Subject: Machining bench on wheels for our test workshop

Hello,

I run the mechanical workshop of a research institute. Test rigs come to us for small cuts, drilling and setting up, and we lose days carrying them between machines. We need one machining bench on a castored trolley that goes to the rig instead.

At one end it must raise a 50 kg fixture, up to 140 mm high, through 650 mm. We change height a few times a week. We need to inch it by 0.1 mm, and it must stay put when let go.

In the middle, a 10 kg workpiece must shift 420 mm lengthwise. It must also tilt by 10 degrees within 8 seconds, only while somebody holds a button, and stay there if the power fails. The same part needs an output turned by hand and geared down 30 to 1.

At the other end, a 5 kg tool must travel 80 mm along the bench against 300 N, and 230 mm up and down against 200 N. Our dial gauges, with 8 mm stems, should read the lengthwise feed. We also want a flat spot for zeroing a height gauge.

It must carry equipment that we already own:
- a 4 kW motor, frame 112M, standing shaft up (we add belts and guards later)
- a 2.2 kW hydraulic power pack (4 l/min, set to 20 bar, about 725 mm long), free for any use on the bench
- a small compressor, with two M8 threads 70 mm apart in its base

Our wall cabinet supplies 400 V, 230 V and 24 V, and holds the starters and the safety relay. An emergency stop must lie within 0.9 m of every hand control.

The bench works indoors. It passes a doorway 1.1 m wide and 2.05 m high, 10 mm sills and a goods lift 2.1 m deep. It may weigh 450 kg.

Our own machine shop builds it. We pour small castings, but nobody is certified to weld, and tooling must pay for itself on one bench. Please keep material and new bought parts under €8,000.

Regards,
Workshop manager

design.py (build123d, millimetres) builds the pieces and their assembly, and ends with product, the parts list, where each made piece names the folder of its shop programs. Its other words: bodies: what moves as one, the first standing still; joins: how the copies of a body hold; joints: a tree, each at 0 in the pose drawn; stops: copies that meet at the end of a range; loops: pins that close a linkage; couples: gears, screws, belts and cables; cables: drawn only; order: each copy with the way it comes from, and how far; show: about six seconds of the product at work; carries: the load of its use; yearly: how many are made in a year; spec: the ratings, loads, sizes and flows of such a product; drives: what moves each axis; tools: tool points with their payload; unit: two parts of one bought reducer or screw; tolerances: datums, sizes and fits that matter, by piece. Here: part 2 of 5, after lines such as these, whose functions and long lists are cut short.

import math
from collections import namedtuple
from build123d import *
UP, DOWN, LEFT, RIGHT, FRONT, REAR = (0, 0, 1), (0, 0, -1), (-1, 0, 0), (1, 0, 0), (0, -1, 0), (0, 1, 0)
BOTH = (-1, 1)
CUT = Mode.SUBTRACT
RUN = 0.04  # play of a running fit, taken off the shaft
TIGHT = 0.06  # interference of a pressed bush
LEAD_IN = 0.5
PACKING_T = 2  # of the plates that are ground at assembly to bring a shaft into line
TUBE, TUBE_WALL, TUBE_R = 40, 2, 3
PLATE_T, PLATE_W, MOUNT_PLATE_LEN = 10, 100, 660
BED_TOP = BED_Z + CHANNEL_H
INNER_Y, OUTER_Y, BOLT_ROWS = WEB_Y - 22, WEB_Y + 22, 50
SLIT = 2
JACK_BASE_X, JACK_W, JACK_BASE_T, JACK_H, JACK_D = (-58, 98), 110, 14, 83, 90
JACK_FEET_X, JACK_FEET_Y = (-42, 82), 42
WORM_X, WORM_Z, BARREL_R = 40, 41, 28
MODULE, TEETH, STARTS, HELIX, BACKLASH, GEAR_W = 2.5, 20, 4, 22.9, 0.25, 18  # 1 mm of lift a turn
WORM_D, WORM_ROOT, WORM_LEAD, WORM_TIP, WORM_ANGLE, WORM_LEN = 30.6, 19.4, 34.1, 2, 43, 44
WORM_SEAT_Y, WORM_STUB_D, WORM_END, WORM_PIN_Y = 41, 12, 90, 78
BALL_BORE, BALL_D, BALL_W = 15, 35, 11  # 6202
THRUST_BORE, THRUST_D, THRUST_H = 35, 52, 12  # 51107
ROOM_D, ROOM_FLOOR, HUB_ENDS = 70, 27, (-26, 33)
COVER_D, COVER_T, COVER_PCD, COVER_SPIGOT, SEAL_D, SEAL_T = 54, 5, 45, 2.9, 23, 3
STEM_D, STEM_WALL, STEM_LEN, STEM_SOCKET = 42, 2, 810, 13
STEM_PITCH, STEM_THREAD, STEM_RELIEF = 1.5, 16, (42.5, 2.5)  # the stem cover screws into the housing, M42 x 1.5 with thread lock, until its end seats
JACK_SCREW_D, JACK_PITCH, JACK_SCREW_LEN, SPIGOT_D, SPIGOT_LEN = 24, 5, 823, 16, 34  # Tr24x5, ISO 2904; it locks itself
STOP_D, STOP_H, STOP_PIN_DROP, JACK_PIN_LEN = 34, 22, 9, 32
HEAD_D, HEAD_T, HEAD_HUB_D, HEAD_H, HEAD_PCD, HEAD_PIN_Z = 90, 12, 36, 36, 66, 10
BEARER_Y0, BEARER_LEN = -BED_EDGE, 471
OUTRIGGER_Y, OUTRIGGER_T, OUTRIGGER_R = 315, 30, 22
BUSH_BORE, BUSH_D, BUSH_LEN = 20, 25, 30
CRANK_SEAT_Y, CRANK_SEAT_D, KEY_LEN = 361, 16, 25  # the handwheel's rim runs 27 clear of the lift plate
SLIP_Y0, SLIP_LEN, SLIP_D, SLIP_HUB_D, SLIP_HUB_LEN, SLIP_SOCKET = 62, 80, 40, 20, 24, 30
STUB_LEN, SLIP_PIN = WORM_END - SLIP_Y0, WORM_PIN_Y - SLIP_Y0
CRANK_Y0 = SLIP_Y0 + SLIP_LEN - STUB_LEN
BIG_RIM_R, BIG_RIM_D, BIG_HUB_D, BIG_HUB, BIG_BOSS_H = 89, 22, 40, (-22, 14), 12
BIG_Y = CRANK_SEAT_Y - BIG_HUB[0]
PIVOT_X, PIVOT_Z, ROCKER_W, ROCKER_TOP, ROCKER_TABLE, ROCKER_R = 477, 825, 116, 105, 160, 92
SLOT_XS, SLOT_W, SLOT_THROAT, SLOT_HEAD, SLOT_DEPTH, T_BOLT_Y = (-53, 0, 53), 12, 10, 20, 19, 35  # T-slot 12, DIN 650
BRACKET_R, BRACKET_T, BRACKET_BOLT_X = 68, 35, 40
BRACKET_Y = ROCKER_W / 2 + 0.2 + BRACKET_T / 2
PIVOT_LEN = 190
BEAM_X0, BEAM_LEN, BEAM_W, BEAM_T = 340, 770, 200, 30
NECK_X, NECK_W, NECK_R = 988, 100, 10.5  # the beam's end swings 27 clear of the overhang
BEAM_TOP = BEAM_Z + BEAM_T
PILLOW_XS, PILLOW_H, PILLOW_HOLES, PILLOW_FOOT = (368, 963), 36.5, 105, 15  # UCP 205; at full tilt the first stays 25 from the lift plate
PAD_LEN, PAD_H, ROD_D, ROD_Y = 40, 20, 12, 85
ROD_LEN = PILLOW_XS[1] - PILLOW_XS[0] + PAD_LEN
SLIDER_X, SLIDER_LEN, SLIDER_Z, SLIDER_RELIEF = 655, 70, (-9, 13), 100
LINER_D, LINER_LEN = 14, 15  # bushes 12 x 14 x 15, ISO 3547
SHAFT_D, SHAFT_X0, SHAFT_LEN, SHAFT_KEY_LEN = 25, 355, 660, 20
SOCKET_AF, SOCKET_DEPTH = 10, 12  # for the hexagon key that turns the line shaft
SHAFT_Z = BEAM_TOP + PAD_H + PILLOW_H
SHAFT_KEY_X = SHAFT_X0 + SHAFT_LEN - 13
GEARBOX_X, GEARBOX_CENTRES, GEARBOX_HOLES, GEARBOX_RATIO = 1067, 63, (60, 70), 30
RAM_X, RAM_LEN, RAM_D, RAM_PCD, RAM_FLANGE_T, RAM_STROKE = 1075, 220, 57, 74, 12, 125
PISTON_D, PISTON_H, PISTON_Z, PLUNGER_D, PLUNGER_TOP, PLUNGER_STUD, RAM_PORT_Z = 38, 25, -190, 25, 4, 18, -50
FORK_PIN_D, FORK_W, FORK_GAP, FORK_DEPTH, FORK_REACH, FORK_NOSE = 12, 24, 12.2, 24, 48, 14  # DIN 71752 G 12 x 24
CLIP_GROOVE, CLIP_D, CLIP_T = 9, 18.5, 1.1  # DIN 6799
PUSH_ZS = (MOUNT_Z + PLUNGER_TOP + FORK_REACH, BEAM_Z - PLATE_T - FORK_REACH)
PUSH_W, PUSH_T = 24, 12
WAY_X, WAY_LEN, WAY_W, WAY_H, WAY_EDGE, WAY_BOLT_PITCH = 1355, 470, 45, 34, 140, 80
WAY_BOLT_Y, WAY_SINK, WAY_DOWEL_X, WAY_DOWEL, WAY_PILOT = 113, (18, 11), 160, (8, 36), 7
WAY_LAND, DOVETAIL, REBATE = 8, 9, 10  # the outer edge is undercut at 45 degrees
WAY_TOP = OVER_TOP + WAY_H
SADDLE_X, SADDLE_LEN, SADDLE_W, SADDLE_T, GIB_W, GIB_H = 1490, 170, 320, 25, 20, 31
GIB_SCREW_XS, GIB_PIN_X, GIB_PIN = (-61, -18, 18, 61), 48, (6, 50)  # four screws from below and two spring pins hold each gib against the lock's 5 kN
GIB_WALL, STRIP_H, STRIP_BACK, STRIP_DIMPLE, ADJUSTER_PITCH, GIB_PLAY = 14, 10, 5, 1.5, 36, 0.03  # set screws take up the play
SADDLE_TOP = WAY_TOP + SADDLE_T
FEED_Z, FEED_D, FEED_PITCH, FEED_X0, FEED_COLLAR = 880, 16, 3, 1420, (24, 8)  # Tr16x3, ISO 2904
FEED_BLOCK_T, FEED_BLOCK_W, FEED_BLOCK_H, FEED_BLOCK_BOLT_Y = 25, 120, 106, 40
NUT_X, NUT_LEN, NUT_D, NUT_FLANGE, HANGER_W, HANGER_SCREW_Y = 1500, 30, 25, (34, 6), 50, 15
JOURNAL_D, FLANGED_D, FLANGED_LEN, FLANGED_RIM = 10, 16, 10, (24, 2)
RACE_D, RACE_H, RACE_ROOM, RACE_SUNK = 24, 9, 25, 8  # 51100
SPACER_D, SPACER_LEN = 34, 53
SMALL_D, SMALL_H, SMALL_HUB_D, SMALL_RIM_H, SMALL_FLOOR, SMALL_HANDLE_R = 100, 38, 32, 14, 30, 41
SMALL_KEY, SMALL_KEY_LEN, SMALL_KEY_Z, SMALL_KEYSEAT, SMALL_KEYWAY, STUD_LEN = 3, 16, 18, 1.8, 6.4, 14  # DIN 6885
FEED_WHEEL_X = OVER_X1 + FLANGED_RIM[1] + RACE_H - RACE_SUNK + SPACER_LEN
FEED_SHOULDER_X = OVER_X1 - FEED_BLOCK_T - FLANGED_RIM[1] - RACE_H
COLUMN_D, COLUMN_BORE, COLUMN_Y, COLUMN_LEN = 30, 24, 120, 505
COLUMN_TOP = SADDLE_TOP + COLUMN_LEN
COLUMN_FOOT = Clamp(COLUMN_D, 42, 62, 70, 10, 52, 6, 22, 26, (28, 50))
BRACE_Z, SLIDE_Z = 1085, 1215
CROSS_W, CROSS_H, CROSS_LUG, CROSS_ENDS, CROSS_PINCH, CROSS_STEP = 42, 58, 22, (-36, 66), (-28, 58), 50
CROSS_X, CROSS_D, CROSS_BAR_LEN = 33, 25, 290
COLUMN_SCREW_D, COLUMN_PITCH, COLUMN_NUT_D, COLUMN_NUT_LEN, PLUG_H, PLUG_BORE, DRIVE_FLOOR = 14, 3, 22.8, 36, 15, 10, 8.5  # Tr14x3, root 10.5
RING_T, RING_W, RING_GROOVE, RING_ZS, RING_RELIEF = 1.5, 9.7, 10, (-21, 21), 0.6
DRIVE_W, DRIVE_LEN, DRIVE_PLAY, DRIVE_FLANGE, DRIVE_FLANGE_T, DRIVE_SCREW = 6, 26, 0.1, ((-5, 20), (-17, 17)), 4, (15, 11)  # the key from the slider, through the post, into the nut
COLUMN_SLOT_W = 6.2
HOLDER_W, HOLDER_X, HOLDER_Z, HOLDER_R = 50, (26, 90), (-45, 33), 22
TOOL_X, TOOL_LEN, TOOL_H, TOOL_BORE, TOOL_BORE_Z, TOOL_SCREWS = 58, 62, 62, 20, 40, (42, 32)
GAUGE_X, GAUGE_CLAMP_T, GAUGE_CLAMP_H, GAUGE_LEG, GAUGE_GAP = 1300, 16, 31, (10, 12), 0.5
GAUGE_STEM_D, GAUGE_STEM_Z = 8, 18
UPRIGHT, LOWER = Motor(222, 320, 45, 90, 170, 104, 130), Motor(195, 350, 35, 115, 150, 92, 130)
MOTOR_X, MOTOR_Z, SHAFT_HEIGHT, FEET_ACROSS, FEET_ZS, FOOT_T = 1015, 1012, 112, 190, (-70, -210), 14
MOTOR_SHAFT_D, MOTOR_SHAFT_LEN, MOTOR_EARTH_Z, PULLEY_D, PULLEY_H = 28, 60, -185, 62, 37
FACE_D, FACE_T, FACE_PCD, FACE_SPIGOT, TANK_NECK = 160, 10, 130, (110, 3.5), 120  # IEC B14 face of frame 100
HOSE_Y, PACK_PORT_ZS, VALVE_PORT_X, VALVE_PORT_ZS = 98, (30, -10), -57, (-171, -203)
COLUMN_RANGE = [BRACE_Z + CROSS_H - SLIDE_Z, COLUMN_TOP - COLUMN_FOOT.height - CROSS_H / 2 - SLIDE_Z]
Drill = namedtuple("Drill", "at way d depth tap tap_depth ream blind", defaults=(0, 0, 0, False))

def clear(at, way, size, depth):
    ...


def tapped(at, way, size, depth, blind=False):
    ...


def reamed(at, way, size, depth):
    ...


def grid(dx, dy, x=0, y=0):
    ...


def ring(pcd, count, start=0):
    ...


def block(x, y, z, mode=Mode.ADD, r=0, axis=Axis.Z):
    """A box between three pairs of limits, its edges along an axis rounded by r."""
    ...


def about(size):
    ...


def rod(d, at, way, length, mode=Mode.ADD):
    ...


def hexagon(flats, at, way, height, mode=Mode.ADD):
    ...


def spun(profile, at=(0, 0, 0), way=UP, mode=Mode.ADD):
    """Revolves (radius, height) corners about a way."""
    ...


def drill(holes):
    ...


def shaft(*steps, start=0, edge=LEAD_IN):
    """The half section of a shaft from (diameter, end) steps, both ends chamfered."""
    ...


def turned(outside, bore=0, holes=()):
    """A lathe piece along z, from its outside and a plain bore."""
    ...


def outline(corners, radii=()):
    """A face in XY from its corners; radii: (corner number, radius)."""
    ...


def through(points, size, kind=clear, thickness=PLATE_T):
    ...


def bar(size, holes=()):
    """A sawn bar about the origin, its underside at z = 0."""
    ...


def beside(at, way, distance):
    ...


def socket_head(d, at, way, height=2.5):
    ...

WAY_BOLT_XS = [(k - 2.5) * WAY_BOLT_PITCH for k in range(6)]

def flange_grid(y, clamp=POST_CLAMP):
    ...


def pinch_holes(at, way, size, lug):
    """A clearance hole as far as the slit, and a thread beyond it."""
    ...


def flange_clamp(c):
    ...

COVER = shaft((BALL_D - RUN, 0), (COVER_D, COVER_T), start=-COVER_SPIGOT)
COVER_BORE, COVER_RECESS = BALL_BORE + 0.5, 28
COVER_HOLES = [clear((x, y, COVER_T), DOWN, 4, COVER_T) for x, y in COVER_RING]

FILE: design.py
def make_worm_cover():
    with BuildPart() as cover:
        add(turned(COVER, COVER_BORE, COVER_HOLES))
        rod(COVER_RECESS, (0, 0, 0), DOWN, COVER_SPIGOT, CUT)
        rod(SEAL_D, (0, 0, COVER_T), DOWN, SEAL_T, CUT)
    return cover.part


def make_worm_seal():  # solid, and its lip just clear of the shaft
    with BuildPart() as seal:
        spun([(BALL_BORE / 2 + 0.05, 0), (SEAL_D / 2 + 0.15, 0), (SEAL_D / 2 + 0.15, SEAL_T), (9, SEAL_T), (BALL_BORE / 2 + 0.05, 1.5)])
    return seal.part


def make_grease_nipple():
    with BuildPart() as nipple:
        spun([(0, -5.5), (3, -5.5), (3, 3), (2.2, 5), (3.2, 7.5), (2, 10), (0, 10)])
        hexagon(7, (0, 0, 0), UP, 3)
    return nipple.part


WORM_COLLAR, WORM_JOURNAL, WORM_PITCH = 19, BALL_BORE + 0.01, WORM_LEAD / STARTS
WORM_PIN = Drill((-WORM_STUB_D / 2, 0, WORM_PIN_Y), RIGHT, 4, WORM_STUB_D)


def worm_outside(stock=0):
    """The worm's blank, with grinding stock on its journals."""
    journal, half, end = WORM_JOURNAL + stock, WORM_LEN / 2, JACK_W / 2 + COVER_T
    return shaft((journal, -WORM_SEAT_Y), (WORM_COLLAR, -half), (WORM_D, half), (WORM_COLLAR, WORM_SEAT_Y), (journal, end), (WORM_STUB_D - 0.02, WORM_END), start=-end, edge=LEAD_IN + stock / 2)


def make_worm():
    root, out = WORM_ROOT / 2, WORM_D / 2 + 0.2
    flank = (out - root) * math.tan(math.radians(WORM_ANGLE / 2))
    groove = Face(Wire.make_polygon([(root, 0, -WORM_TIP / 2), (out, 0, -WORM_TIP / 2 - flank), (out, 0, WORM_TIP / 2 + flank), (root, 0, WORM_TIP / 2)]))
    turn = Solid.sweep(groove, Edge.make_helix(WORM_LEAD, WORM_LEAD, root), is_frenet=True)
    with BuildPart() as worm:
        add(turned(worm_outside(), holes=[WORM_PIN]))
        for k in range(-2 - STARTS, 3):
            add(Pos(0, 0, k * WORM_PITCH) * turn, mode=CUT)
    return worm.part


GEAR_PITCH_R = MODULE * TEETH / math.cos(math.radians(HELIX)) / 2
GEAR_HUB = shaft((THRUST_BORE - RUN, HUB_ENDS[1]), start=HUB_ENDS[0])


def gear_outline():
    angle = math.atan(math.tan(math.radians(20)) / math.cos(math.radians(HELIX)))
    base, root, tip = GEAR_PITCH_R * math.cos(angle), GEAR_PITCH_R - 1.25 * MODULE, GEAR_PITCH_R + MODULE
    involute = lambda r: math.tan(a := math.acos(min(base / r, 1))) - a
    half = lambda r: math.pi / (2 * TEETH) - BACKLASH / math.cos(math.radians(HELIX)) / (2 * GEAR_PITCH_R) + involute(GEAR_PITCH_R) - involute(r)
    radii = [root, *(base + (tip - base) * k / 6 for k in range(7))]
    point = lambda k, s, r: (r * math.cos(a := 2 * math.pi * k / TEETH + s * half(r)), r * math.sin(a))
    with BuildSketch() as teeth:
        with BuildLine():
            for k in range(TEETH):
                for s in BOTH:
                    Spline([point(k, s, r) for r in radii])
                RadiusArc(point(k, -1, tip), point(k, 1, tip), -tip)
                RadiusArc(point(k, 1, root), point(k + 1, -1, root), -root)
        make_face()
    return teeth.face()


def make_worm_wheel():  # helical teeth without a throat
    twist = math.degrees(GEAR_W * math.tan(math.radians(HELIX)) / GEAR_PITCH_R)
    rim = Solid.extrude_linear_with_rotation(Pos(0, 0, -GEAR_W / 2) * Rot(0, 0, -twist / 2) * gear_outline(), (0, 0, -GEAR_W / 2), (0, 0, GEAR_W), twist)
    with BuildPart() as wheel:
        add(turned(GEAR_HUB))
        add(rim)
        rod(JACK_SCREW_D, (0, 0, HUB_ENDS[0]), UP, HUB_ENDS[1] - HUB_ENDS[0], CUT)
    return wheel.part


def make_thrust_shaft_ring():
    with BuildPart() as washer:
        spun([(THRUST_BORE / 2, 0), (THRUST_D / 2 - 0.2, 0), (THRUST_D / 2 - 0.2, 3.5), (24.5, 3.5), (24.5, 8.5), (19, 8.5), (19, 3.5), (THRUST_BORE / 2, 3.5)])
    return washer.part


def make_thrust_housing_ring():
    return turned(shaft((THRUST_D, THRUST_H), start=8.5, edge=0.3), THRUST_BORE + 2)


def ball_inner(bore, width, d):
    return turned([(d / 2, 0), (d / 2, width)], bore)


def make_worm_bearing_inner():
    return ball_inner(BALL_BORE, BALL_W, 21.4)


def make_worm_bearing_outer():
    return turned(shaft((BALL_D, BALL_W), edge=0.3), 21.5)


jack_pin_hole = lambda d, z: Drill((-d / 2, 0, z), RIGHT, 6, d)


def make_jack_screw():
    steps = (SPIGOT_D - 0.02, -JACK_SCREW_LEN), (JACK_SCREW_D, 0), (SPIGOT_D - 0.02, SPIGOT_LEN)
    return turned(shaft(*steps, start=-JACK_SCREW_LEN - STOP_H, edge=1), holes=[jack_pin_hole(SPIGOT_D, z) for z in (HEAD_PIN_Z, -JACK_SCREW_LEN - STOP_PIN_DROP)] + [Drill((0, 0, SPIGOT_LEN), DOWN, 8, 18)])


# The screw's head lands on the cap and its stop collar on the wheel's hub, so that a hard pull at either end stays inside the jack
STOP_COLLAR, STOP_PIN = shaft((STOP_D, 0), start=-STOP_H), jack_pin_hole(STOP_D, -STOP_PIN_DROP)
HEAD = shaft((HEAD_HUB_D, HEAD_H - HEAD_T), (HEAD_D, HEAD_H), edge=1)
HEAD_HOLES = [clear((x, y, HEAD_H), DOWN, 8, HEAD_T) for x, y in ring(HEAD_PCD, 4)] + [jack_pin_hole(HEAD_HUB_D, HEAD_PIN_Z)]


def make_stop_collar():
    return turned(STOP_COLLAR, SPIGOT_D, [STOP_PIN])


def make_screw_head():
    return turned(HEAD, SPIGOT_D, HEAD_HOLES)


STEM_TUBE = [(STEM_D / 2, 0), *shaft((STEM_D, STEM_LEN), edge=STEM_PITCH / 2)[-2:]]


def make_stem_cover():
    return turned(STEM_TUBE, STEM_D - 2 * STEM_WALL)


def make_stem_plug():
    return turned(shaft((STEM_D, 0), (STEM_D - 2 * STEM_WALL + 0.6, 12), start=-4, edge=1.5))


BEARER_Y = BEARER_Y0 + BEARER_LEN / 2
BEARER = (TUBE, BEARER_LEN, TUBE), through([(0, s * OUTER_Y - BEARER_Y) for s in BOTH], 10, clear, TUBE) + [tapped((0, y - BEARER_Y, TUBE), DOWN, 8, 20, True) for y in (-JACK_FEET_Y, JACK_FEET_Y, OUTRIGGER_Y)]


def make_bearer():
    return bar(*BEARER)


def outrigger_outline():
    x0, x1, top = JACK_FEET_X[0] - TUBE / 2, JACK_FEET_X[1] + TUBE / 2, WORM_Z + OUTRIGGER_R
    corners = [(x0, 0), (x1, 0), (x1, JACK_BASE_T), (WORM_X + OUTRIGGER_R, JACK_BASE_T), (WORM_X + OUTRIGGER_R, top), (WORM_X - OUTRIGGER_R, top), (WORM_X - OUTRIGGER_R, JACK_BASE_T), (x0, JACK_BASE_T)]
    return outline(corners, [(3, 7), (6, 7), (4, OUTRIGGER_R - 1), (5, OUTRIGGER_R - 1)])


OUTRIGGER_BORE = reamed((WORM_X, WORM_Z, OUTRIGGER_T), DOWN, BUSH_D, OUTRIGGER_T)
OUTRIGGER_FEET = [clear((x, 0, OUTRIGGER_T / 2), REAR, 8, JACK_BASE_T) for x in JACK_FEET_X]


def profiled(face, thickness, holes):
    with BuildPart() as piece:
        extrude(face, thickness, dir=UP)
        drill(holes)
    return piece.part


def make_outrigger():
    return profiled(outrigger_outline(), OUTRIGGER_T, [OUTRIGGER_BORE, *OUTRIGGER_FEET])


BUSH = shaft((BUSH_D + TIGHT, BUSH_LEN))


def make_bush():
    return turned(BUSH, BUSH_BORE)


def keyseat(d, width, length, z, depth):
    """A closed keyseat on the +x side of a shaft along z."""
    with BuildSketch(Plane((d / 2 - depth, 0, z), x_dir=UP, z_dir=RIGHT)) as seat:
        SlotOverall(length, width)
    extrude(seat.sketch, depth, dir=RIGHT, mode=CUT)


CRANK_LEN = BIG_Y + BIG_HUB[1] - 0.5 - CRANK_Y0
CRANK = shaft((WORM_STUB_D - RUN, STUB_LEN), (BUSH_BORE - 2 * RUN, CRANK_SEAT_Y - CRANK_Y0), (CRANK_SEAT_D - 0.02, CRANK_LEN))
CRANK_KEY_Z = CRANK_SEAT_Y - CRANK_Y0 + 17
CRANK_PIN = Drill((0, -WORM_STUB_D / 2, STUB_LEN - SLIP_PIN), REAR, 4, WORM_STUB_D)
CRANK_TAP = tapped((0, 0, CRANK_LEN), DOWN, 6, 13, True)


def make_crank_shaft():
    with BuildPart() as piece:
        add(turned(CRANK, holes=[CRANK_PIN, CRANK_TAP]))
        keyseat(CRANK_SEAT_D, 5, KEY_LEN, CRANK_KEY_Z, 3)  # DIN 6885
    return piece.part


SLIP_CORE = [(SLIP_D - 14, SLIP_SOCKET + 4), (SLIP_D - 6, SLIP_LEN - SLIP_SOCKET - 3)]  # the hub's neck and disc pack, shut in the drum


def slip_socket(end, way):
    """The bore for a shaft's stub in one end of the slip coupling, and the hole for its pin."""
    return [Drill((0, 0, end), way, WORM_STUB_D, SLIP_SOCKET), Drill(beside((-SLIP_HUB_D / 2, 0, end), way, SLIP_PIN), RIGHT, 4, SLIP_HUB_D)]


def make_slip_coupling_hub():  # with its friction discs, disc springs and setting nut
    return turned(shaft((SLIP_HUB_D, SLIP_HUB_LEN), (SLIP_D - 4, SLIP_SOCKET), *SLIP_CORE), holes=slip_socket(0, UP))


def make_slip_coupling_drum():
    rooms = [Drill((0, 0, start), UP, d, end - start) for start, (d, end) in zip((SLIP_SOCKET, SLIP_CORE[0][1]), SLIP_CORE)]
    return turned(shaft((SLIP_D, SLIP_LEN - SLIP_HUB_LEN), (SLIP_HUB_D, SLIP_LEN), start=SLIP_SOCKET), holes=rooms + slip_socket(SLIP_LEN, DOWN))


def key(width, height, length):
    with BuildPart() as piece:
        with BuildSketch(Plane((0, 0, 0), x_dir=UP, z_dir=RIGHT)):
            SlotOverall(length, width)
        extrude(amount=height)
    return piece.part


SPOKE = [(10, 16, 12), (19, 14.5, 10.5), (24, 12, 7.2), (30, 11, 6), (68, 10, 6), (75, 11, 6.6), (80, 14, 8.5), (BIG_RIM_R, 14, 9)]  # radius, half width, half height


def handwheel_casting(stock=0):
    with BuildPart() as wheel:
        Torus(BIG_RIM_R, BIG_RIM_D / 2)
        spun([(0, BIG_HUB[0] - stock), (BIG_HUB_D / 2 - 1, BIG_HUB[0] - stock), (BIG_HUB_D / 2 + 1, 0), (BIG_HUB_D / 2, BIG_HUB[1] + stock), (0, BIG_HUB[1] + stock)])
        for k in range(3):
            for x, wide, high in SPOKE:
                with BuildSketch(Plane.YZ.rotated((0, 0, 120 * k)).offset(x)):
                    Ellipse(wide, high)
            loft(ruled=True)
        spun([(0, -4), (8.5, -4), (8, BIG_BOSS_H), (0, BIG_BOSS_H)], (BIG_RIM_R, 0, 0))
    return wheel.part


BIG_BORE = reamed((0, 0, BIG_HUB[1]), DOWN, CRANK_SEAT_D, BIG_HUB[1] - BIG_HUB[0])
BIG_HANDLE_TAP = tapped((BIG_RIM_R, 0, BIG_BOSS_H), DOWN, 8, 14, True)
BIG_KEYWAY = 10.3


def make_jack_handwheel():
    with BuildPart() as wheel:
        add(handwheel_casting())
        drill([BIG_BORE, BIG_HANDLE_TAP])
        block((0, BIG_KEYWAY), about(5), BIG_HUB, CUT)
    return wheel.part


def handle(size, d, length):  # the grip turns freely on its stud; here they are one piece
    return turned(shaft((size, 0), (size + 6, length * 0.1), (d - 4, length * 0.3), (d, length), start=-1.5 * size, edge=1))


# ---------------------------------------------------------------- tilting beam

def rocker_outline():
    drop, half = BED_TOP - PIVOT_Z, ROCKER_TABLE / 2
    with BuildSketch() as face:
        with Locations((0, drop)):
            Circle(ROCKER_R)
        Polygon((-half, ROCKER_TOP), (-half, 76), (-50, 40), (50, 40), (half, 76), (half, ROCKER_TOP), align=None)
        split(bisect_by=Plane.XZ.offset(-drop - 3), keep=Keep.BOTTOM)
        fillet(face.vertices().filter_by(lambda v: 40 < v.Y < 70), 11)
    return face.sketch


ROCKER_BORE = reamed((0, 0, ROCKER_W), DOWN, BUSH_BORE, ROCKER_W)
ROCKER_LOCK = tapped((0, BED_TOP - PIVOT_Z + 3, ROCKER_W / 2), REAR, 8, 12)


def make_tilting_table():
    with BuildPart() as table:
        add(profiled(rocker_outline(), ROCKER_W, [ROCKER_BORE, ROCKER_LOCK]))
        for x in SLOT_XS:
            block((x - SLOT_W / 2, x + SLOT_W / 2), (ROCKER_TOP - SLOT_THROAT, ROCKER_TOP), (0, ROCKER_W), CUT)
            block((x - SLOT_HEAD / 2, x + SLOT_HEAD / 2), (ROCKER_TOP - SLOT_DEPTH, ROCKER_TOP - SLOT_THROAT), (0, ROCKER_W), CUT)
    return table.part


def bracket_outline():
    with BuildSketch() as face:
        Circle(BRACKET_R)
        split(bisect_by=Plane.XZ, keep=Keep.BOTTOM)
    return face.sketch


BRACKET_BORE = reamed((0, PIVOT_Z - BED_TOP, BRACKET_T), DOWN, BUSH_D, BRACKET_T)
BRACKET_FEET = [tapped((s * BRACKET_BOLT_X, 0, INNER_Y - BRACKET_Y + BRACKET_T / 2), REAR, 10, 18, True) for s in BOTH]


def make_pivot_bracket():
    return profiled(bracket_outline(), BRACKET_T, [BRACKET_BORE, *BRACKET_FEET])


PIVOT = shaft((BUSH_BORE - 2 * RUN, PIVOT_LEN / 2), start=-PIVOT_LEN / 2, edge=1)


def make_pivot_pin():
    return turned(PIVOT)


def make_t_nut():
    with BuildPart() as nut:
        block(about(18), about(18), (0, 7))
        block(about(11.6), about(18), (7, 14))
        rod(10, (0, 0, 0), UP, 14, CUT)
    return nut.part


BEAM_X = BEAM_X0 + BEAM_LEN / 2
T_BOLTS = [(PIVOT_X + x, s * T_BOLT_Y) for x in SLOT_XS[1:] for s in BOTH]
PILLOW_BOLTS = [(x, s * PILLOW_HOLES / 2) for x in PILLOW_XS for s in BOTH]
GEARBOX_BOLTS = grid(*GEARBOX_HOLES, GEARBOX_X)
on_beam = lambda points: [(x - BEAM_X, y) for x, y in points]
BEAM = (BEAM_LEN, BEAM_W, BEAM_T), (through(on_beam(T_BOLTS), 10, clear, BEAM_T) + through(on_beam(GEARBOX_BOLTS), 8, clear, BEAM_T)
                                    + through(on_beam(PILLOW_BOLTS), 10, tapped, BEAM_T)
                                    + [Drill((RAM_X - BEAM_X, 0, BEAM_T), DOWN, 22, BEAM_T)])  # room for the head of the fork's bolt
ROD_BLOCK = (PAD_LEN, BEAM_W, PAD_H), [h for s in BOTH for h in (
    clear((0, s * PILLOW_HOLES / 2, PAD_H), DOWN, 10, PAD_H),
    tapped((0, s * BEAM_W / 2, PAD_H / 2), (0, -s, 0), 6, BEAM_W / 2 - ROD_Y - 2),
    reamed((-PAD_LEN / 2, s * ROD_Y, PAD_H / 2), RIGHT, ROD_D, PAD_LEN))]


def make_beam():
    half = [(-BEAM_LEN / 2, BEAM_W / 2), (NECK_X - BEAM_X, BEAM_W / 2), (NECK_X - BEAM_X, NECK_W / 2), (BEAM_LEN / 2, NECK_W / 2)]
    return profiled(outline([(x, -y) for x, y in half] + half[::-1], [(2, NECK_R), (5, NECK_R)]), BEAM_T, BEAM[1])


def make_rod_block():
    return bar(*ROD_BLOCK)


GUIDE_ROD = shaft((ROD_D - RUN, ROD_LEN))


def make_guide_rod():
    return turned(GUIDE_ROD)


SLIDER_HOLES = [tapped((0, -BEAM_W / 2, 0), REAR, 6, BEAM_W / 2 - ROD_Y - 2)] + [reamed((-SLIDER_LEN / 2, -ROD_Y, 0), RIGHT, LINER_D, SLIDER_LEN)]
SLIDER_HOLES += [Drill((-SLIDER_LEN / 2, ROD_Y, 0), RIGHT, ROD_D + 0.3, SLIDER_LEN)]  # the front rod guides, the rear one only carries
SLIDER_HOLES += [tapped((0, s * 60, SLIDER_Z[1]), DOWN, 8, SLIDER_Z[1] - SLIDER_Z[0]) for s in BOTH]  # for a fixture
SLIDER_ROOF = -2


def make_beam_slider():
    with BuildPart() as slider:
        block(about(SLIDER_LEN), about(BEAM_W), SLIDER_Z)
        block(about(SLIDER_LEN), about(SLIDER_RELIEF), (SLIDER_Z[0], SLIDER_ROOF), CUT)
        drill(SLIDER_HOLES)
    return slider.part


def make_slider_bush():
    return turned(shaft((LINER_D + 0.03, LINER_LEN), edge=0.3), ROD_D)


def make_thumb_screw():
    return turned(shaft((6, 0), (12, 10), (24, 15), start=-12))


LINE_SHAFT, SOCKET_PILOT = shaft((SHAFT_D, SHAFT_LEN)), Drill((0, 0, 0), UP, SOCKET_AF, SOCKET_DEPTH + 3, blind=True)


def make_line_shaft():
    with BuildPart() as piece:
        add(turned(LINE_SHAFT, holes=[SOCKET_PILOT]))
        hexagon(SOCKET_AF + 0.1, (0, 0, 0), UP, SOCKET_DEPTH, CUT)
        keyseat(SHAFT_D, 8, SHAFT_KEY_LEN, SHAFT_KEY_X - SHAFT_X0, 4)  # DIN 6885
    return piece.part


def make_pillow_housing():
    with BuildPart() as housing:
        block(about(38), about(140), (-PILLOW_H, PILLOW_FOOT - PILLOW_H), r=12)
        extrude(Plane.YZ * outline([(-42, PILLOW_FOOT - PILLOW_H), (42, PILLOW_FOOT - PILLOW_H), (33, 6), (-33, 6)]), 9, both=True)
        rod(69, (-13, 0, 0), RIGHT, 26)
        rod(52, (-19, 0, 0), RIGHT, 38, CUT)
        rod(52, (-8, 0, 0), RIGHT, 16)
        rod(34.1, (-19, 0, 0), RIGHT, 38, CUT)
        hexagon(7, (0, 0, 34), UP, 6)
        with BuildSketch(Plane.XY.offset(-PILLOW_H)):
            with GridLocations(0, PILLOW_HOLES, 1, 2):
                SlotOverall(17, 13, rotation=90)
        extrude(amount=PILLOW_FOOT, mode=CUT)
    return housing.part


def make_pillow_insert():
    with BuildPart() as insert:
        spun([(SHAFT_D / 2, -14), (17, -14), (17, -10), (21, -10), (21, -8.05), (17, -8.05), (17, 8.05), (21, 8.05), (21, 10), (17, 10), (17, 21), (SHAFT_D / 2, 21)], way=RIGHT)
        rod(5, (17, 0, 0), UP, 20, CUT)
    return insert.part


GEARBOX_FOOT = BEAM_TOP + PLATE_T + PACKING_T - SHAFT_Z
GEARBOX_PACKING = (90, 90, PACKING_T), through(grid(*GEARBOX_HOLES), 8, clear, PACKING_T)
TAIL_PIN, TAIL_PIN_TAP = shaft((12, 60)), tapped((0, 0, 0), UP, 6, 12, True)


def make_gearbox_packing():
    return bar(*GEARBOX_PACKING)


def make_tail_pin():
    return turned(TAIL_PIN, holes=[TAIL_PIN_TAP])


def make_gearbox_case():
    with BuildPart() as case:
        block(about(94), about(90), (GEARBOX_FOOT, GEARBOX_CENTRES + 47), r=5, axis=Axis.Y)
        for s in BOTH:
            block(about(44), sorted((s * 32, s * 46)), (GEARBOX_FOOT + 14, 16), CUT, 6, Axis.Y)
            rod(74, (0, s * 45, GEARBOX_CENTRES), (0, -s, 0), 3, CUT)
            for x, z in grid(72, 72, 0, GEARBOX_CENTRES):
                rod(7, (x, s * 45, z), (0, -s, 0), 12, CUT)
        rod(86, (0, -30, GEARBOX_CENTRES), REAR, 60, CUT)
        rod(48, (-36, 0, 0), RIGHT, 72, CUT)
        rod(30.05, (-47, 0, 0), RIGHT, 89, CUT)
        rod(62, (0, -45, GEARBOX_CENTRES), REAR, 90, CUT)
        socket_head(12, (-47, 0, GEARBOX_CENTRES + 34), LEFT)  # oil plug
        for x, y in grid(*GEARBOX_HOLES):
            rod(8, (x, y, GEARBOX_FOOT), UP, 14, CUT)
    return case.part


def make_gearbox_bearing():
    with BuildPart() as cover:
        spun([(17.53, 30), (31, 30), (31, 42), (36, 42), (36, 46), (24, 47), (24, 44), (17.53, 44)])
    return cover.part


def make_gearbox_worm():
    mouth = SHAFT_X0 + SHAFT_LEN - 26 - GEARBOX_X
    with BuildPart() as worm:
        spun([(0, mouth), (19, mouth), (19, -47.1), (15, -47.1), (15, -28), (22, -28), (22, 28), (15, 28), (15, 41.9), (0, 41.9)])
        rod(SHAFT_D, (0, 0, mouth), UP, 26, CUT)
        block((0, SHAFT_D / 2 + 3.3), about(8), (mouth, mouth + 26), CUT)
    return worm.part


def make_gearbox_wheel():
    half = [(0, 98), (12, 98), (12.5, 97), (12.5, 48), (17.5, 48), (17.5, 29.9), (22, 29.9), (22, 11), (40.5, 11)]
    with BuildPart() as wheel:
        spun(half + [(r, -z) for r, z in half[::-1]])
        for s in BOTH:
            keyseat(25, 8, 36, s * 74, 4)  # DIN 6885
    return wheel.part


def make_ram_body():
    bore, gland, head = PISTON_D / 2 + 0.05, PLUNGER_D / 2 + 0.05, PISTON_Z + PISTON_H + RAM_STROKE + 0.05
    with BuildPart() as body:
        rod(22, (0, 22, RAM_PORT_Z), REAR, 10)  # port of the rod side
        hexagon(19, (0, 32, RAM_PORT_Z), REAR, 12)
        spun([(gland, 0), (46, 0), (46, -RAM_FLANGE_T), (RAM_D / 2, -RAM_FLANGE_T), (RAM_D / 2, -120), (34, -124), (34, -RAM_LEN + 6), (28, -RAM_LEN), (8, -RAM_LEN), (8, PISTON_Z), (bore, PISTON_Z), (bore, head), (gland, head)])
        drill([tapped((x, y, 0), DOWN, 8, RAM_FLANGE_T) for x, y in ring(RAM_PCD, 4, 45)])
    return body.part


def make_ram_plunger():
    return turned(shaft((PISTON_D, PISTON_Z + PISTON_H), (PLUNGER_D, PLUNGER_TOP), (12, PLUNGER_TOP + PLUNGER_STUD), start=PISTON_Z, edge=1))


PUSH_ROD = (PUSH_W, PUSH_T, PUSH_ZS[1] - PUSH_ZS[0] + PUSH_W), [reamed((0, -PUSH_T / 2, z - PUSH_ZS[0] + PUSH_W / 2), REAR, FORK_PIN_D, PUSH_T) for z in PUSH_ZS]


def make_push_rod():  # pinned at both ends, so that the ram holds the beam down as well as up
    return bar(*PUSH_ROD)


def make_ram_fork():
    with BuildPart() as fork:
        block(about(FORK_W), about(FORK_W), (-FORK_DEPTH - 6, FORK_NOSE), r=6, axis=Axis.Y)
        rod(20, (0, 0, -FORK_REACH), UP, FORK_REACH - FORK_DEPTH)
        block(about(FORK_W), about(FORK_GAP), (-FORK_DEPTH, FORK_NOSE), CUT)
        rod(FORK_PIN_D, (0, -FORK_W / 2, 0), REAR, FORK_W, CUT)
        rod(12, (0, 0, -FORK_REACH), UP, FORK_REACH - FORK_DEPTH, CUT)
    return fork.part


CLIP_Z = FORK_W + 0.2


def make_fork_pin():
    shank = FORK_PIN_D - RUN
    return turned(shaft((18, 0), (shank, CLIP_Z), (CLIP_GROOVE, CLIP_Z + CLIP_T + 0.05), (shank, CLIP_Z + 5), start=-3))


def make_e_clip():
    with BuildPart() as clip:
        add(turned([(CLIP_D / 2, 0), (CLIP_D / 2, CLIP_T)], CLIP_GROOVE))
        block((0, CLIP_D), about(0.82 * CLIP_GROOVE), (0, CLIP_T), CUT)
    return clip.part


def make_ram_valve():
    with BuildPart() as valve:
        rod(16, (0, 0, 0), UP, 14)
        block((-32, 34), (-20, 25), (-52, 0), r=4)
        extrude(Plane.XZ * outline([(-92, -22), (-40, -4), (12, -96), (-58, -104)]), 22, both=True)
        rod(34, (-48, 0, -98), DOWN, 58)
        block((-92, -22), about(70), (-222, -152), r=8, axis=Axis.Y)
        rod(46, (-22, 0, -188), RIGHT, 42)
        for z in VALVE_PORT_ZS:  # pressure and return
            hexagon(22, (VALVE_PORT_X, 35, z), REAR, 14)
        hexagon(19, (14, 25, -28), REAR, 14)  # to the ram's rod side
        rod(10, (14, -20, -28), REAR, 12, CUT)
        block((-55, -25), (20, 50), (-75, -45), r=3, axis=Axis.Y)  # solenoid plug, DIN 43650
        rod(8, (-40, 50, -60), FRONT, 14, CUT)
    return valve.part


def make_gauge():
    with BuildPart() as gauge:
        spun([(0, -10), (5, -10), (5, 0), (9, 0), (9, 8), (24, 10), (25, 34), (22, 34), (22, 31), (3, 31), (3, 33), (0, 33)])
    return gauge.part


# ---------------------------------------------------------------- feed saddle

WAY_HOLES = [clear((x, WAY_BOLT_Y - WAY_EDGE, WAY_H), DOWN, 10, WAY_H) for x in WAY_BOLT_XS]
WAY_DOWELS = [reamed((s * WAY_DOWEL_X, WAY_BOLT_Y - WAY_EDGE, WAY_H), DOWN, WAY_DOWEL[0], WAY_H) for s in BOTH]  # pilot holes until assembly
WAY_SINKS = [Drill((x, WAY_BOLT_Y - WAY_EDGE, WAY_H), DOWN, *WAY_SINK) for x in WAY_BOLT_XS]
WAY_THROAT = WAY_H - WAY_LAND - DOVETAIL


def make_way():
    section = outline([(-WAY_W, 0), (-REBATE, 0), (-REBATE, WAY_THROAT), (-DOVETAIL, WAY_THROAT), (0, WAY_H - WAY_LAND), (0, WAY_H), (-WAY_W, WAY_H)])
    with BuildPart() as way:
        extrude(Plane.YZ * section, WAY_LEN / 2, both=True)
        drill(WAY_HOLES + WAY_DOWELS + WAY_SINKS)
    return way.part


# Gib and strip are drawn about the way's top outer edge
GIB_SCREW_Y = WAY_EDGE + GIB_W - GIB_WALL / 2
GIB_LIP, GIB_LEDGE, STRIP_Z = 0.5 - DOVETAIL, -WAY_LAND - STRIP_H, -WAY_LAND - STRIP_H / 2
ADJUSTER_XS = [k * ADJUSTER_PITCH for k in range(-2, 3)]
GIB_HOLES = [clear((x, GIB_SCREW_Y - WAY_EDGE, 0), DOWN, 6, GIB_H) for x in GIB_SCREW_XS] + [Drill((s * GIB_PIN_X, GIB_SCREW_Y - WAY_EDGE, 0), DOWN, GIB_PIN[0], GIB_H) for s in BOTH]
GIB_SCREWS, GIB_PINS = [(x, s * GIB_SCREW_Y) for s in BOTH for x in GIB_SCREW_XS], grid(2 * GIB_PIN_X, 2 * GIB_SCREW_Y)
GIB_TAPS = [tapped((x, GIB_W, STRIP_Z), FRONT, 6, GIB_WALL) for x in ADJUSTER_XS]
STRIP_DIMPLES = [Drill((x, STRIP_BACK, STRIP_Z), FRONT, 6.2, STRIP_DIMPLE) for x in ADJUSTER_XS]


def make_gib():
    with BuildPart() as gib:
        block(about(SADDLE_LEN), (GIB_LIP, GIB_W), (-GIB_H, 0))
        block(about(SADDLE_LEN), (GIB_LIP, GIB_W - GIB_WALL), (GIB_LEDGE, 0), CUT)
        drill(GIB_HOLES + GIB_TAPS)
    return gib.part


def make_gib_strip():
    section = outline([(GIB_LIP, GIB_LEDGE), (STRIP_BACK, GIB_LEDGE), (STRIP_BACK, -WAY_LAND), (GIB_PLAY, -WAY_LAND), (GIB_LIP, GIB_LIP - GIB_PLAY - WAY_LAND)])
    with BuildPart() as strip:
        extrude(Plane.YZ * section, SADDLE_LEN / 2, both=True)
        drill(STRIP_DIMPLES)
    return strip.part


SADDLE = (SADDLE_LEN, SADDLE_W, SADDLE_T), ([tapped((x, y, 0), UP, 6, 16, True) for x, y in GIB_SCREWS] + [Drill((x, y, 0), UP, GIB_PIN[0], SADDLE_T) for x, y in GIB_PINS]
                                            + through([(NUT_X - SADDLE_X, s * HANGER_SCREW_Y) for s in BOTH], 8, clear, SADDLE_T)
                                            + [tapped((x, y, SADDLE_T), DOWN, 6, 12, True) for x, y in flange_grid(COLUMN_Y, COLUMN_FOOT)])
NUT_HANGER_H = WAY_TOP - FEED_Z + HANGER_W / 2
NUT_HANGER = (NUT_LEN, HANGER_W, NUT_HANGER_H), ([tapped((0, s * HANGER_SCREW_Y, NUT_HANGER_H), DOWN, 8, 18, True) for s in BOTH]
                                                 + [tapped((0, 0, 0), UP, 6, 15), reamed((-NUT_LEN / 2, 0, HANGER_W / 2), RIGHT, NUT_D, NUT_LEN)])

FEED_BLOCK = (FEED_BLOCK_T, FEED_BLOCK_W, FEED_BLOCK_H), ([tapped((0, s * FEED_BLOCK_BOLT_Y, 0), UP, 10, 20, True) for s in BOTH]
                                                          + [reamed((-FEED_BLOCK_T / 2, 0, FEED_Z - BED_TOP - PACKING_T), RIGHT, FLANGED_D, FEED_BLOCK_T)])
FEED_PACKING = (FEED_BLOCK_T, FEED_BLOCK_W, PACKING_T), through([(0, s * FEED_BLOCK_BOLT_Y) for s in BOTH], 10, clear, PACKING_T)


def make_saddle():
    return bar(*SADDLE)


def make_nut_hanger():
    return bar(*NUT_HANGER)


def make_feed_block():
    return bar(*FEED_BLOCK)


def make_feed_packing():
    return bar(*FEED_PACKING)


FEED_NUT = shaft((NUT_D + TIGHT, NUT_LEN), (NUT_FLANGE[0], NUT_LEN + NUT_FLANGE[1]))
FLANGED_BUSH = shaft((FLANGED_D + TIGHT, 0), FLANGED_RIM, start=-FLANGED_LEN, edge=0.3)
FEED_SHOULDER, FEED_SEAT = FEED_SHOULDER_X - FEED_X0, FEED_WHEEL_X - FEED_X0
FEED_THREAD = FEED_SHOULDER - FEED_COLLAR[1] - 2 * FEED_PITCH
JOURNAL_END, STUD_RELIEF = SMALL_FLOOR - 1, (6.4, 2)


def wheel_end(seat):
    """The steps of a screw from its journal to the M8 stud; seat: where the handwheel's hub begins."""
    return (JOURNAL_D - 2 * RUN, seat + JOURNAL_END), (STUD_RELIEF[0], seat + JOURNAL_END + STUD_RELIEF[1]), (8, seat + JOURNAL_END + STUD_LEN)


def lead_screw(outside, seat, holes=()):
    with BuildPart() as screw:
        add(turned(outside, holes=holes))
        keyseat(JOURNAL_D, SMALL_KEY, SMALL_KEY_LEN, seat + SMALL_KEY_Z, SMALL_KEYSEAT)
    return screw.part


FEED_SCREW = shaft((FEED_D, FEED_THREAD), (12, FEED_SHOULDER - FEED_COLLAR[1]), (FEED_COLLAR[0], FEED_SHOULDER), *wheel_end(FEED_SEAT), edge=1)
FEED_TAP = tapped((0, 0, 0), UP, 6, 13, True)
SPACER = shaft((SPACER_D, SPACER_LEN), edge=1)
RACE_RECESS = [(RACE_ROOM / 2, 0), (RACE_ROOM / 2, RACE_SUNK), (JOURNAL_D / 2, RACE_SUNK)]


def make_feed_nut():
    return turned(FEED_NUT, FEED_D)


def make_flanged_bush():
    return turned(FLANGED_BUSH, JOURNAL_D)


def make_feed_screw():
    return lead_screw(FEED_SCREW, FEED_SEAT, [FEED_TAP])


def make_feed_spacer():
    with BuildPart() as spacer:
        spun(SPACER + [(JOURNAL_D / 2, SPACER_LEN)] + RACE_RECESS[::-1])
    return spacer.part


def make_screw_shaft_ring():  # with the balls and their cage
    with BuildPart() as washer:
        spun([(JOURNAL_D / 2, 0), (RACE_D / 2 - 0.1, 0), (RACE_D / 2 - 0.1, 2.7), (10.5, 2.7), (10.5, 6.3), (6.5, 6.3), (6.5, 2.7), (JOURNAL_D / 2, 2.7)])
    return washer.part


def make_screw_housing_ring():
    return turned(shaft((RACE_D, RACE_H), start=6.3, edge=0.3), JOURNAL_D + 1)


SMALL_WHEEL = [(SMALL_HUB_D / 2 - 1, 0), (SMALL_HUB_D / 2, 1), (SMALL_HUB_D / 2, 16), (22, SMALL_H - SMALL_RIM_H), (SMALL_D / 2 - 3, SMALL_H - SMALL_RIM_H), (SMALL_D / 2, SMALL_H - SMALL_RIM_H + 3), (SMALL_D / 2, SMALL_H - 3), (SMALL_D / 2 - 3, SMALL_H)]
SMALL_DISH = [(33, SMALL_H), (27, SMALL_FLOOR), (JOURNAL_D / 2, SMALL_FLOOR)]
SMALL_HOLES = [tapped((SMALL_HANDLE_R, 0, SMALL_H), DOWN, 6, SMALL_RIM_H)]


def make_small_handwheel():
    with BuildPart() as wheel:
        spun(SMALL_WHEEL + SMALL_DISH + RACE_RECESS[::-1])
        block((0, SMALL_KEYWAY), about(SMALL_KEY), (0, SMALL_H), CUT)
        drill(SMALL_HOLES)
    return wheel.part


# ---------------------------------------------------------------- tool column

def make_column_foot():
    return flange_clamp(COLUMN_FOOT)


COLUMN_POST = shaft((COLUMN_D - RUN, COLUMN_LEN))
COLUMN_SLOT = [SLIDE_Z + z - SADDLE_TOP for z in (COLUMN_RANGE[0] - DRIVE_LEN / 2, COLUMN_RANGE[1] + DRIVE_LEN / 2)]


def make_column_post():
    return turned(COLUMN_POST, COLUMN_BORE)


def front_slot(floor, length=DRIVE_LEN, width=DRIVE_W, z=0):
    """An upright slot in the front of a piece, down to a distance from its axis."""
    with BuildSketch(Plane.XZ.offset(floor)) as slot:
        with Locations((0, z)):
            SlotOverall(length, width, rotation=90)
    extrude(slot.sketch, COLUMN_D, dir=FRONT, mode=CUT)


def make_slotted_post():
    with BuildPart() as post:
        add(make_column_post())
        for z, way in ((0, UP), (COLUMN_LEN, DOWN)):  # bored seats for the plug and the thrust bearing
            rod(RACE_ROOM, (0, 0, z), way, PLUG_H + 0.5, CUT)
        front_slot(0, COLUMN_SLOT[1] - COLUMN_SLOT[0] + COLUMN_SLOT_W, COLUMN_SLOT_W, sum(COLUMN_SLOT) / 2)
    return post.part


def cross_outline():
    (x0, x1), w, lug = CROSS_ENDS, CROSS_W / 2, CROSS_LUG / 2
    half = [(x1, w), (-9, w), (-20, lug), (x0, lug)]
    return outline([(x, -y) for x, y in half[::-1]] + half, [(k, 4) for k in (0, 3, 4, 7)] + [(k, 7) for k in (1, 6)] + [(k, 14) for k in (2, 5)])


CROSS_BORE = {way: reamed(beside((CROSS_X, 0, 0), way, -CROSS_W / 2), way, CROSS_D, CROSS_W) for way in (FRONT, REAR)}
POST_PINCH = {way: pinch_holes((CROSS_PINCH[0], 0, 0), way, 6, CROSS_LUG) for way in (FRONT, REAR)}
BAR_PINCH = pinch_holes((CROSS_PINCH[1], 0, 0), DOWN, 6, CROSS_LUG)
DRIVE_SCREWS = [(DRIVE_SCREW[0], s * DRIVE_SCREW[1]) for s in BOTH]
DRIVE_TAPS = [tapped((x, -CROSS_W / 2, z), REAR, 4, 9.5, True) for x, z in DRIVE_SCREWS]
DRIVE_REACH, DRIVE_HOLES = CROSS_W / 2 - DRIVE_FLOOR - 0.2, [clear((x, y, 0), DOWN, 4, DRIVE_FLANGE_T) for x, y in DRIVE_SCREWS]


def column_clamp(holes=(), rings=(), way=REAR):
    """rings: the heights of its guide rings; way: how the screw that pinches the post goes in."""
    with BuildPart() as clamp:
        extrude(cross_outline(), CROSS_H / 2, both=True)
        for s in BOTH:
            block((CROSS_STEP, 80), about(50), sorted((s * CROSS_LUG / 2, s * CROSS_H)), CUT)
        rod(COLUMN_D + RING_RELIEF * bool(rings), (0, 0, -CROSS_H / 2), UP, CROSS_H, CUT)
        for z in rings:
            rod(COLUMN_D + 2 * RING_T, (0, 0, z - RING_GROOVE / 2), UP, RING_GROOVE, CUT)
        block((-50, 0), about(SLIT), about(CROSS_H), CUT)
        block((CROSS_X, 80), about(50), about(SLIT), CUT)
        drill([CROSS_BORE[way], *POST_PINCH[way], *BAR_PINCH, *holes])
    return clamp.part


def make_column_clamp():
    return column_clamp()


def make_column_guide():
    return column_clamp(rings=[0], way=FRONT)


def make_guide_ring():
    with BuildPart() as liner:
        add(turned([(COLUMN_D / 2 + RING_T, -RING_W / 2), (COLUMN_D / 2 + RING_T, RING_W / 2)], COLUMN_D))
        block((-COLUMN_D, 0), about(SLIT), about(RING_W), CUT)
    return liner.part


def make_column_slider():
    with BuildPart() as slider:
        add(column_clamp(DRIVE_TAPS, RING_ZS))
        front_slot(0)
    return slider.part


def drive_tongue():
    with BuildSketch() as tongue:
        SlotOverall(DRIVE_LEN - DRIVE_PLAY, DRIVE_W - DRIVE_PLAY, rotation=90)
    return tongue.sketch


def drive_flange():
    (x0, x1), (y0, y1) = DRIVE_FLANGE
    return outline([(x0, y0), (x1, y0), (x1, y1), (x0, y1)], [(k, 3) for k in range(4)])


def make_drive_key():
    with BuildPart() as piece:
        extrude(drive_flange(), DRIVE_FLANGE_T, dir=DOWN)
        extrude(drive_tongue(), DRIVE_REACH, dir=UP)
        drill(DRIVE_HOLES)
    return piece.part


CROSS_BAR = shaft((CROSS_D - RUN, CROSS_BAR_LEN / 2), start=-CROSS_BAR_LEN / 2, edge=1)


def make_cross_bar():
    return turned(CROSS_BAR)


def make_clamp_lever():
    with BuildPart() as lever:
        spun([(0, -20), (3, -20), (3, 0), (5, 0), (5, 10), (7, 12), (7, 28), (0, 28)])
        extrude(Plane.YZ * outline([(4, 17), (4, 27), (-22, 40), (-62, 52), (-62, 47), (-22, 31)]), 4.5, both=True)
    return lever.part


COLUMN_WHEEL_Z = COLUMN_TOP + PLATE_T + FLANGED_RIM[1] + RACE_H - RACE_SUNK
COLUMN_SEAT, COLUMN_THREAD = COLUMN_WHEEL_Z - SADDLE_TOP, (PLUG_H + 0.5, COLUMN_LEN - RACE_H)


def make_column_screw():
    return lead_screw(shaft((PLUG_BORE - 0.1, COLUMN_THREAD[0]), (COLUMN_SCREW_D, COLUMN_THREAD[1]), *wheel_end(COLUMN_SEAT), start=2), COLUMN_SEAT)


COLUMN_NUT = shaft((COLUMN_NUT_D, COLUMN_NUT_LEN / 2), start=-COLUMN_NUT_LEN / 2)  # it rides on the screw, clear of the tube's raw bore
PLUG = shaft((RACE_ROOM - 2 * RUN, PLUG_H))


def make_column_nut():
    with BuildPart() as nut:
        add(turned(COLUMN_NUT, COLUMN_SCREW_D))
        front_slot(DRIVE_FLOOR)
    return nut.part


def make_column_plug():
    return turned(PLUG, PLUG_BORE)


def holder_outline():
    (x0, x1), (z0, z1), r = HOLDER_X, HOLDER_Z, HOLDER_R
    corners = [(-r, -r), (x0, -r), (x0, z0), (x1, z0), (x1, z1), (x0, z1), (x0, r), (-r, r)]
    return outline(corners, [(0, r - 2), (7, r - 2), (1, 8.5), (6, 8.5), (2, 6), (3, 6), (4, 2), (5, 2)])


HOLDER_BORE = reamed((0, 0, HOLDER_W), DOWN, CROSS_D, HOLDER_W)
HOLDER_TAPS = [tapped((x, HOLDER_Z[1], z), FRONT, 6, 14, True) for x, z in grid(*TOOL_SCREWS, TOOL_X, HOLDER_W / 2)]
HOLDER_TAPS += [tapped((0, HOLDER_R, HOLDER_W / 2 + s * 12), FRONT, 8, 12) for s in BOTH]
TOOL_BLOCK = (TOOL_LEN, HOLDER_W, TOOL_H), (through(grid(*TOOL_SCREWS), 6, clear, TOOL_H)
                                            + [tapped((0, 0, TOOL_H), DOWN, 8, 14), Drill((0, -HOLDER_W / 2, TOOL_BORE_Z), REAR, TOOL_BORE, HOLDER_W)])
GAUGE_CLAMP_HOLES = through([(WAY_W / 2, GAUGE_STEM_Z)], GAUGE_STEM_D, reamed, GAUGE_CLAMP_T)
GAUGE_LOCK = tapped((WAY_W / 2, GAUGE_CLAMP_H, GAUGE_CLAMP_T / 2), FRONT, 6, GAUGE_CLAMP_H - GAUGE_STEM_Z - 2)
GAUGE_WAY_LOCK = tapped((-GAUGE_LEG[0], -WAY_LAND / 2, GAUGE_CLAMP_T / 2), RIGHT, 6, GAUGE_LEG[0])


def gauge_clamp_outline():
    """Seen along the feed, about the way's top outer edge."""
    leg, drop = GAUGE_LEG
    corners = [(-leg, -drop), (-GAUGE_GAP, -drop), (-GAUGE_GAP, 0), (WAY_W, 0), (WAY_W, -drop), (WAY_W + leg, -drop), (WAY_W + leg, GAUGE_CLAMP_H), (-leg, GAUGE_CLAMP_H)]
    return outline(corners, [(6, 8), (7, 8)])


def make_gauge_clamp():
    return profiled(gauge_clamp_outline(), GAUGE_CLAMP_T, [*GAUGE_CLAMP_HOLES, GAUGE_LOCK, GAUGE_WAY_LOCK])


def make_tool_holder():
    return profiled(holder_outline(), HOLDER_W, [HOLDER_BORE, *HOLDER_TAPS])


def make_tool_block():
    return bar(*TOOL_BLOCK)


# ---------------------------------------------------------------- motors, power pack, compressor
# Each motor lies along z with its shaft's shoulder at 0

MOTOR_BEARING_D, MOTOR_BEARING_W, MOTOR_JOURNAL = 62, 16, 30  # 6206
FACE_RING = ring(FACE_PCD, 4, 45)


def motor_stations(m):
    """Heights of the frame's back, the middle of the stack and the two bearings."""
    rear = m.cowl - m.length - 30
    return rear, rear / 2, (-6 - MOTOR_BEARING_W, rear + 6)


def motor_frame(m):
    r, skin = m.d / 2, m.stator / 2 + 5
    rear, _, seats = motor_stations(m)
    fins = (m.cowl - m.length, -m.shield)
    with BuildPart() as frame:
        spun([(0, 0), (40, 0), (42, -3), (r - 22, -5), (r - 12, -10), (r - 7, -20), (r - 5, -m.shield), (skin, -m.shield), (skin, fins[0]), (r - 2, fins[0]), (r - 2, fins[0] - 12), (skin - 10, rear), (0, rear)])
        with BuildSketch(Plane.XY.offset(fins[0])):
            with PolarLocations((r + skin) / 2 - 1, 36, 5):
                Rectangle(r - skin + 1, 3.5)
        extrude(amount=fins[1] - fins[0])
        for x, y in ring(m.d - 20, 4, 45):  # lugs and heads of the through bolts
            rod(18, (x, y, -m.shield), UP, m.shield - 14)
            hexagon(10, (x, y, -14), UP, 4)
        spun([(15.1, 0), (15.1, -6), (31, -6), (31, seats[0]), (m.stator / 2, seats[0]), (m.stator / 2, seats[1] + MOTOR_BEARING_W), (31, seats[1] + MOTOR_BEARING_W), (31, seats[1]), (15.1, seats[1]), (15.1, rear), (0, rear), (0, 0)], mode=CUT)
    return frame.part


def make_upright_motor_frame():
    with BuildPart() as frame:
        add(motor_frame(UPRIGHT))
        for s in BOTH:
            block(sorted((s * 62, s * 113)), (SHAFT_HEIGHT - FOOT_T, SHAFT_HEIGHT), (FEET_ZS[1] - 18, FEET_ZS[0] + 18), r=6, axis=Axis.Y)
            block(sorted((s * 62, s * 74)), (62, SHAFT_HEIGHT), (FEET_ZS[1] - 18, FEET_ZS[0] + 18))
        block(about(96), (-128, -87), (-146, -46), r=10, axis=Axis.Y)
        block(about(106), (-152, -128), (-150, -42), r=14, axis=Axis.Y)
        chamfer(frame.faces().sort_by(Axis.Y)[0].edges(), 5)
        for x, z in grid(76, 78, 0, -96):  # screws of the lid
            socket_head(8, (x, -152, z), FRONT)
        block(about(84), (-144, -94), (-140, -52), CUT)
        block(about(44), (-112, -89), (-182, -164))  # rating plate
        for z in (-72, -116):
            hexagon(26, (-48, -114, z), LEFT, 10)  # M20 glands
            rod(22, (-58, -114, z), LEFT, 22)
        rod(10, (113, SHAFT_HEIGHT - FOOT_T / 2, MOTOR_EARTH_Z), RIGHT, 6)  # earth terminal
        rod(22, (48, -114, -96), RIGHT, 22)
        rod(12.5, (40, -114, -96), RIGHT, 32, CUT)
        drill([Drill((s * FEET_ACROSS / 2, SHAFT_HEIGHT, z), FRONT, 12, FOOT_T) for s in BOTH for z in FEET_ZS])
    return frame.part


def make_pack_motor_frame():
    with BuildPart() as frame:
        add(motor_frame(LOWER))
        pilot, high = FACE_SPIGOT[0] / 2, FACE_SPIGOT[1]
        spun([(38, -6), (FACE_D / 2, -6), (FACE_D / 2, 0), (pilot, 0), (pilot, high - LEAD_IN), (pilot - LEAD_IN, high), (pilot - 6, high), (pilot - 6, 0), (38, 0)])
        for x, y in FACE_RING:
            rod(8, (x, y, 0), DOWN, 14, CUT)
        block(about(80), (78, 100), (-160, -55))
        block(about(112), (100, 155), (-185, -25), r=14)  # terminal and capacitor box
        block(about(116), (111, 114), (-187, -23), r=3, axis=Axis.Y)  # seam of its lid
        block(about(100), (106, 149), (-179, -31), CUT, 9)
        rod(22, (0, 128, -25), UP, 18)
        rod(11, (0, 128, -33), UP, 28, CUT)
    return frame.part


def motor_stator(m):
    with BuildPart() as stator:
        with BuildSketch(Plane.XY.offset(motor_stations(m)[1])):
            Circle(m.stator / 2)
            Circle(m.bore / 2, mode=CUT)
            with PolarLocations(m.bore / 2 + 10, 24):
                Rectangle(16, 7, mode=CUT)
        extrude(amount=m.stack / 2, both=True)
    return stator.part


def motor_winding(m):
    middle, r = motor_stations(m)[1], m.bore / 2
    with BuildPart() as winding:
        with BuildSketch(Plane.XY.offset(middle)):
            with PolarLocations(r + 10, 24):
                Rectangle(16, 7)
        extrude(amount=m.stack / 2, both=True)
        for s in BOTH:
            spun([(r + 1, 0), (r + 22, 0), (r + 24, 18), (r + 18, 28), (r + 7, 28), (r + 1, 18)], (0, 0, middle + s * m.stack / 2), (0, 0, s))
    return winding.part


def motor_rotor(m):
    rear, middle, seats = motor_stations(m)
    a, b, r, j, tail = middle - m.stack / 2, middle + m.stack / 2, m.bore / 2 - 0.4, MOTOR_JOURNAL / 2 - 0.02, rear - 38
    inner, end = (seats[1] + MOTOR_BEARING_W + 0.05, seats[0] - 0.05), (MOTOR_SHAFT_D - RUN) / 2
    with BuildPart() as rotor:
        spun([(0, tail), (j, tail), (j, inner[0]), (18, inner[0]), (18, a), (r - 18, a), (r - 18, a - 12), (r - 2, a - 12), (r, a), (r, b), (r - 2, b + 12), (r - 18, b + 12), (r - 18, b), (18, b), (18, inner[1]), (j, inner[1]), (j, 0),
              (end, 0), (end, MOTOR_SHAFT_LEN - 1), (end - 1, MOTOR_SHAFT_LEN), (0, MOTOR_SHAFT_LEN)])
        rod(m.d - 60, (0, 0, rear - 8), DOWN, 3)
        with BuildSketch(Plane.XY.offset(tail)):
            with PolarLocations(m.d / 4 - 9, 7):
                Rectangle(m.d / 2 - 44, 3)
        extrude(amount=28)
        block((10, MOTOR_SHAFT_D / 2 + 3), about(8 - RUN), (MOTOR_SHAFT_LEN - 36, MOTOR_SHAFT_LEN - 4))  # a key of 32, so that the hub covers it
    return rotor.part


def make_motor_bearing():  # both rings and the balls as one piece
    return turned(shaft((MOTOR_BEARING_D, MOTOR_BEARING_W)), MOTOR_JOURNAL)


def motor_cowl(m):
    r, top, end = m.d / 2, m.cowl - m.length, -m.length
    skin = lambda t: [(r - t, top), (r - t, end + 34), (r - 4 - t, end + 18 + t / 2), (r - 13 - t / 2, end + 5 + t), (r - 26, end + t), (0, end + t)]
    with BuildPart() as cowl:
        spun(skin(0) + skin(2)[::-1])
        with BuildSketch(Plane.XY.offset(end)):
            with PolarLocations(r / 2 - 6, 12):
                Rectangle(r - 52, 8)
        extrude(amount=2, mode=CUT)
    return cowl.part


PULLEY = [(PULLEY_D / 2 - 1, 0), (PULLEY_D / 2, 1), (PULLEY_D / 2, PULLEY_H - 1), (PULLEY_D / 2 - 1, PULLEY_H)]
PULLEY_KEYWAY = MOTOR_SHAFT_D / 2 + 3.3
PULLEY_LOCK_Z = PULLEY_H / 2
PULLEY_LOCK = tapped((PULLEY_D / 2, 0, PULLEY_LOCK_Z), LEFT, 8, PULLEY_D / 2 - PULLEY_KEYWAY + 1)


def make_pulley():  # a smooth rim for a flat belt; key and set screw lie sunk in it
    with BuildPart() as pulley:
        add(turned(PULLEY, MOTOR_SHAFT_D, [PULLEY_LOCK]))
        block((0, PULLEY_KEYWAY), about(8), (0, PULLEY_H), CUT)
    return pulley.part
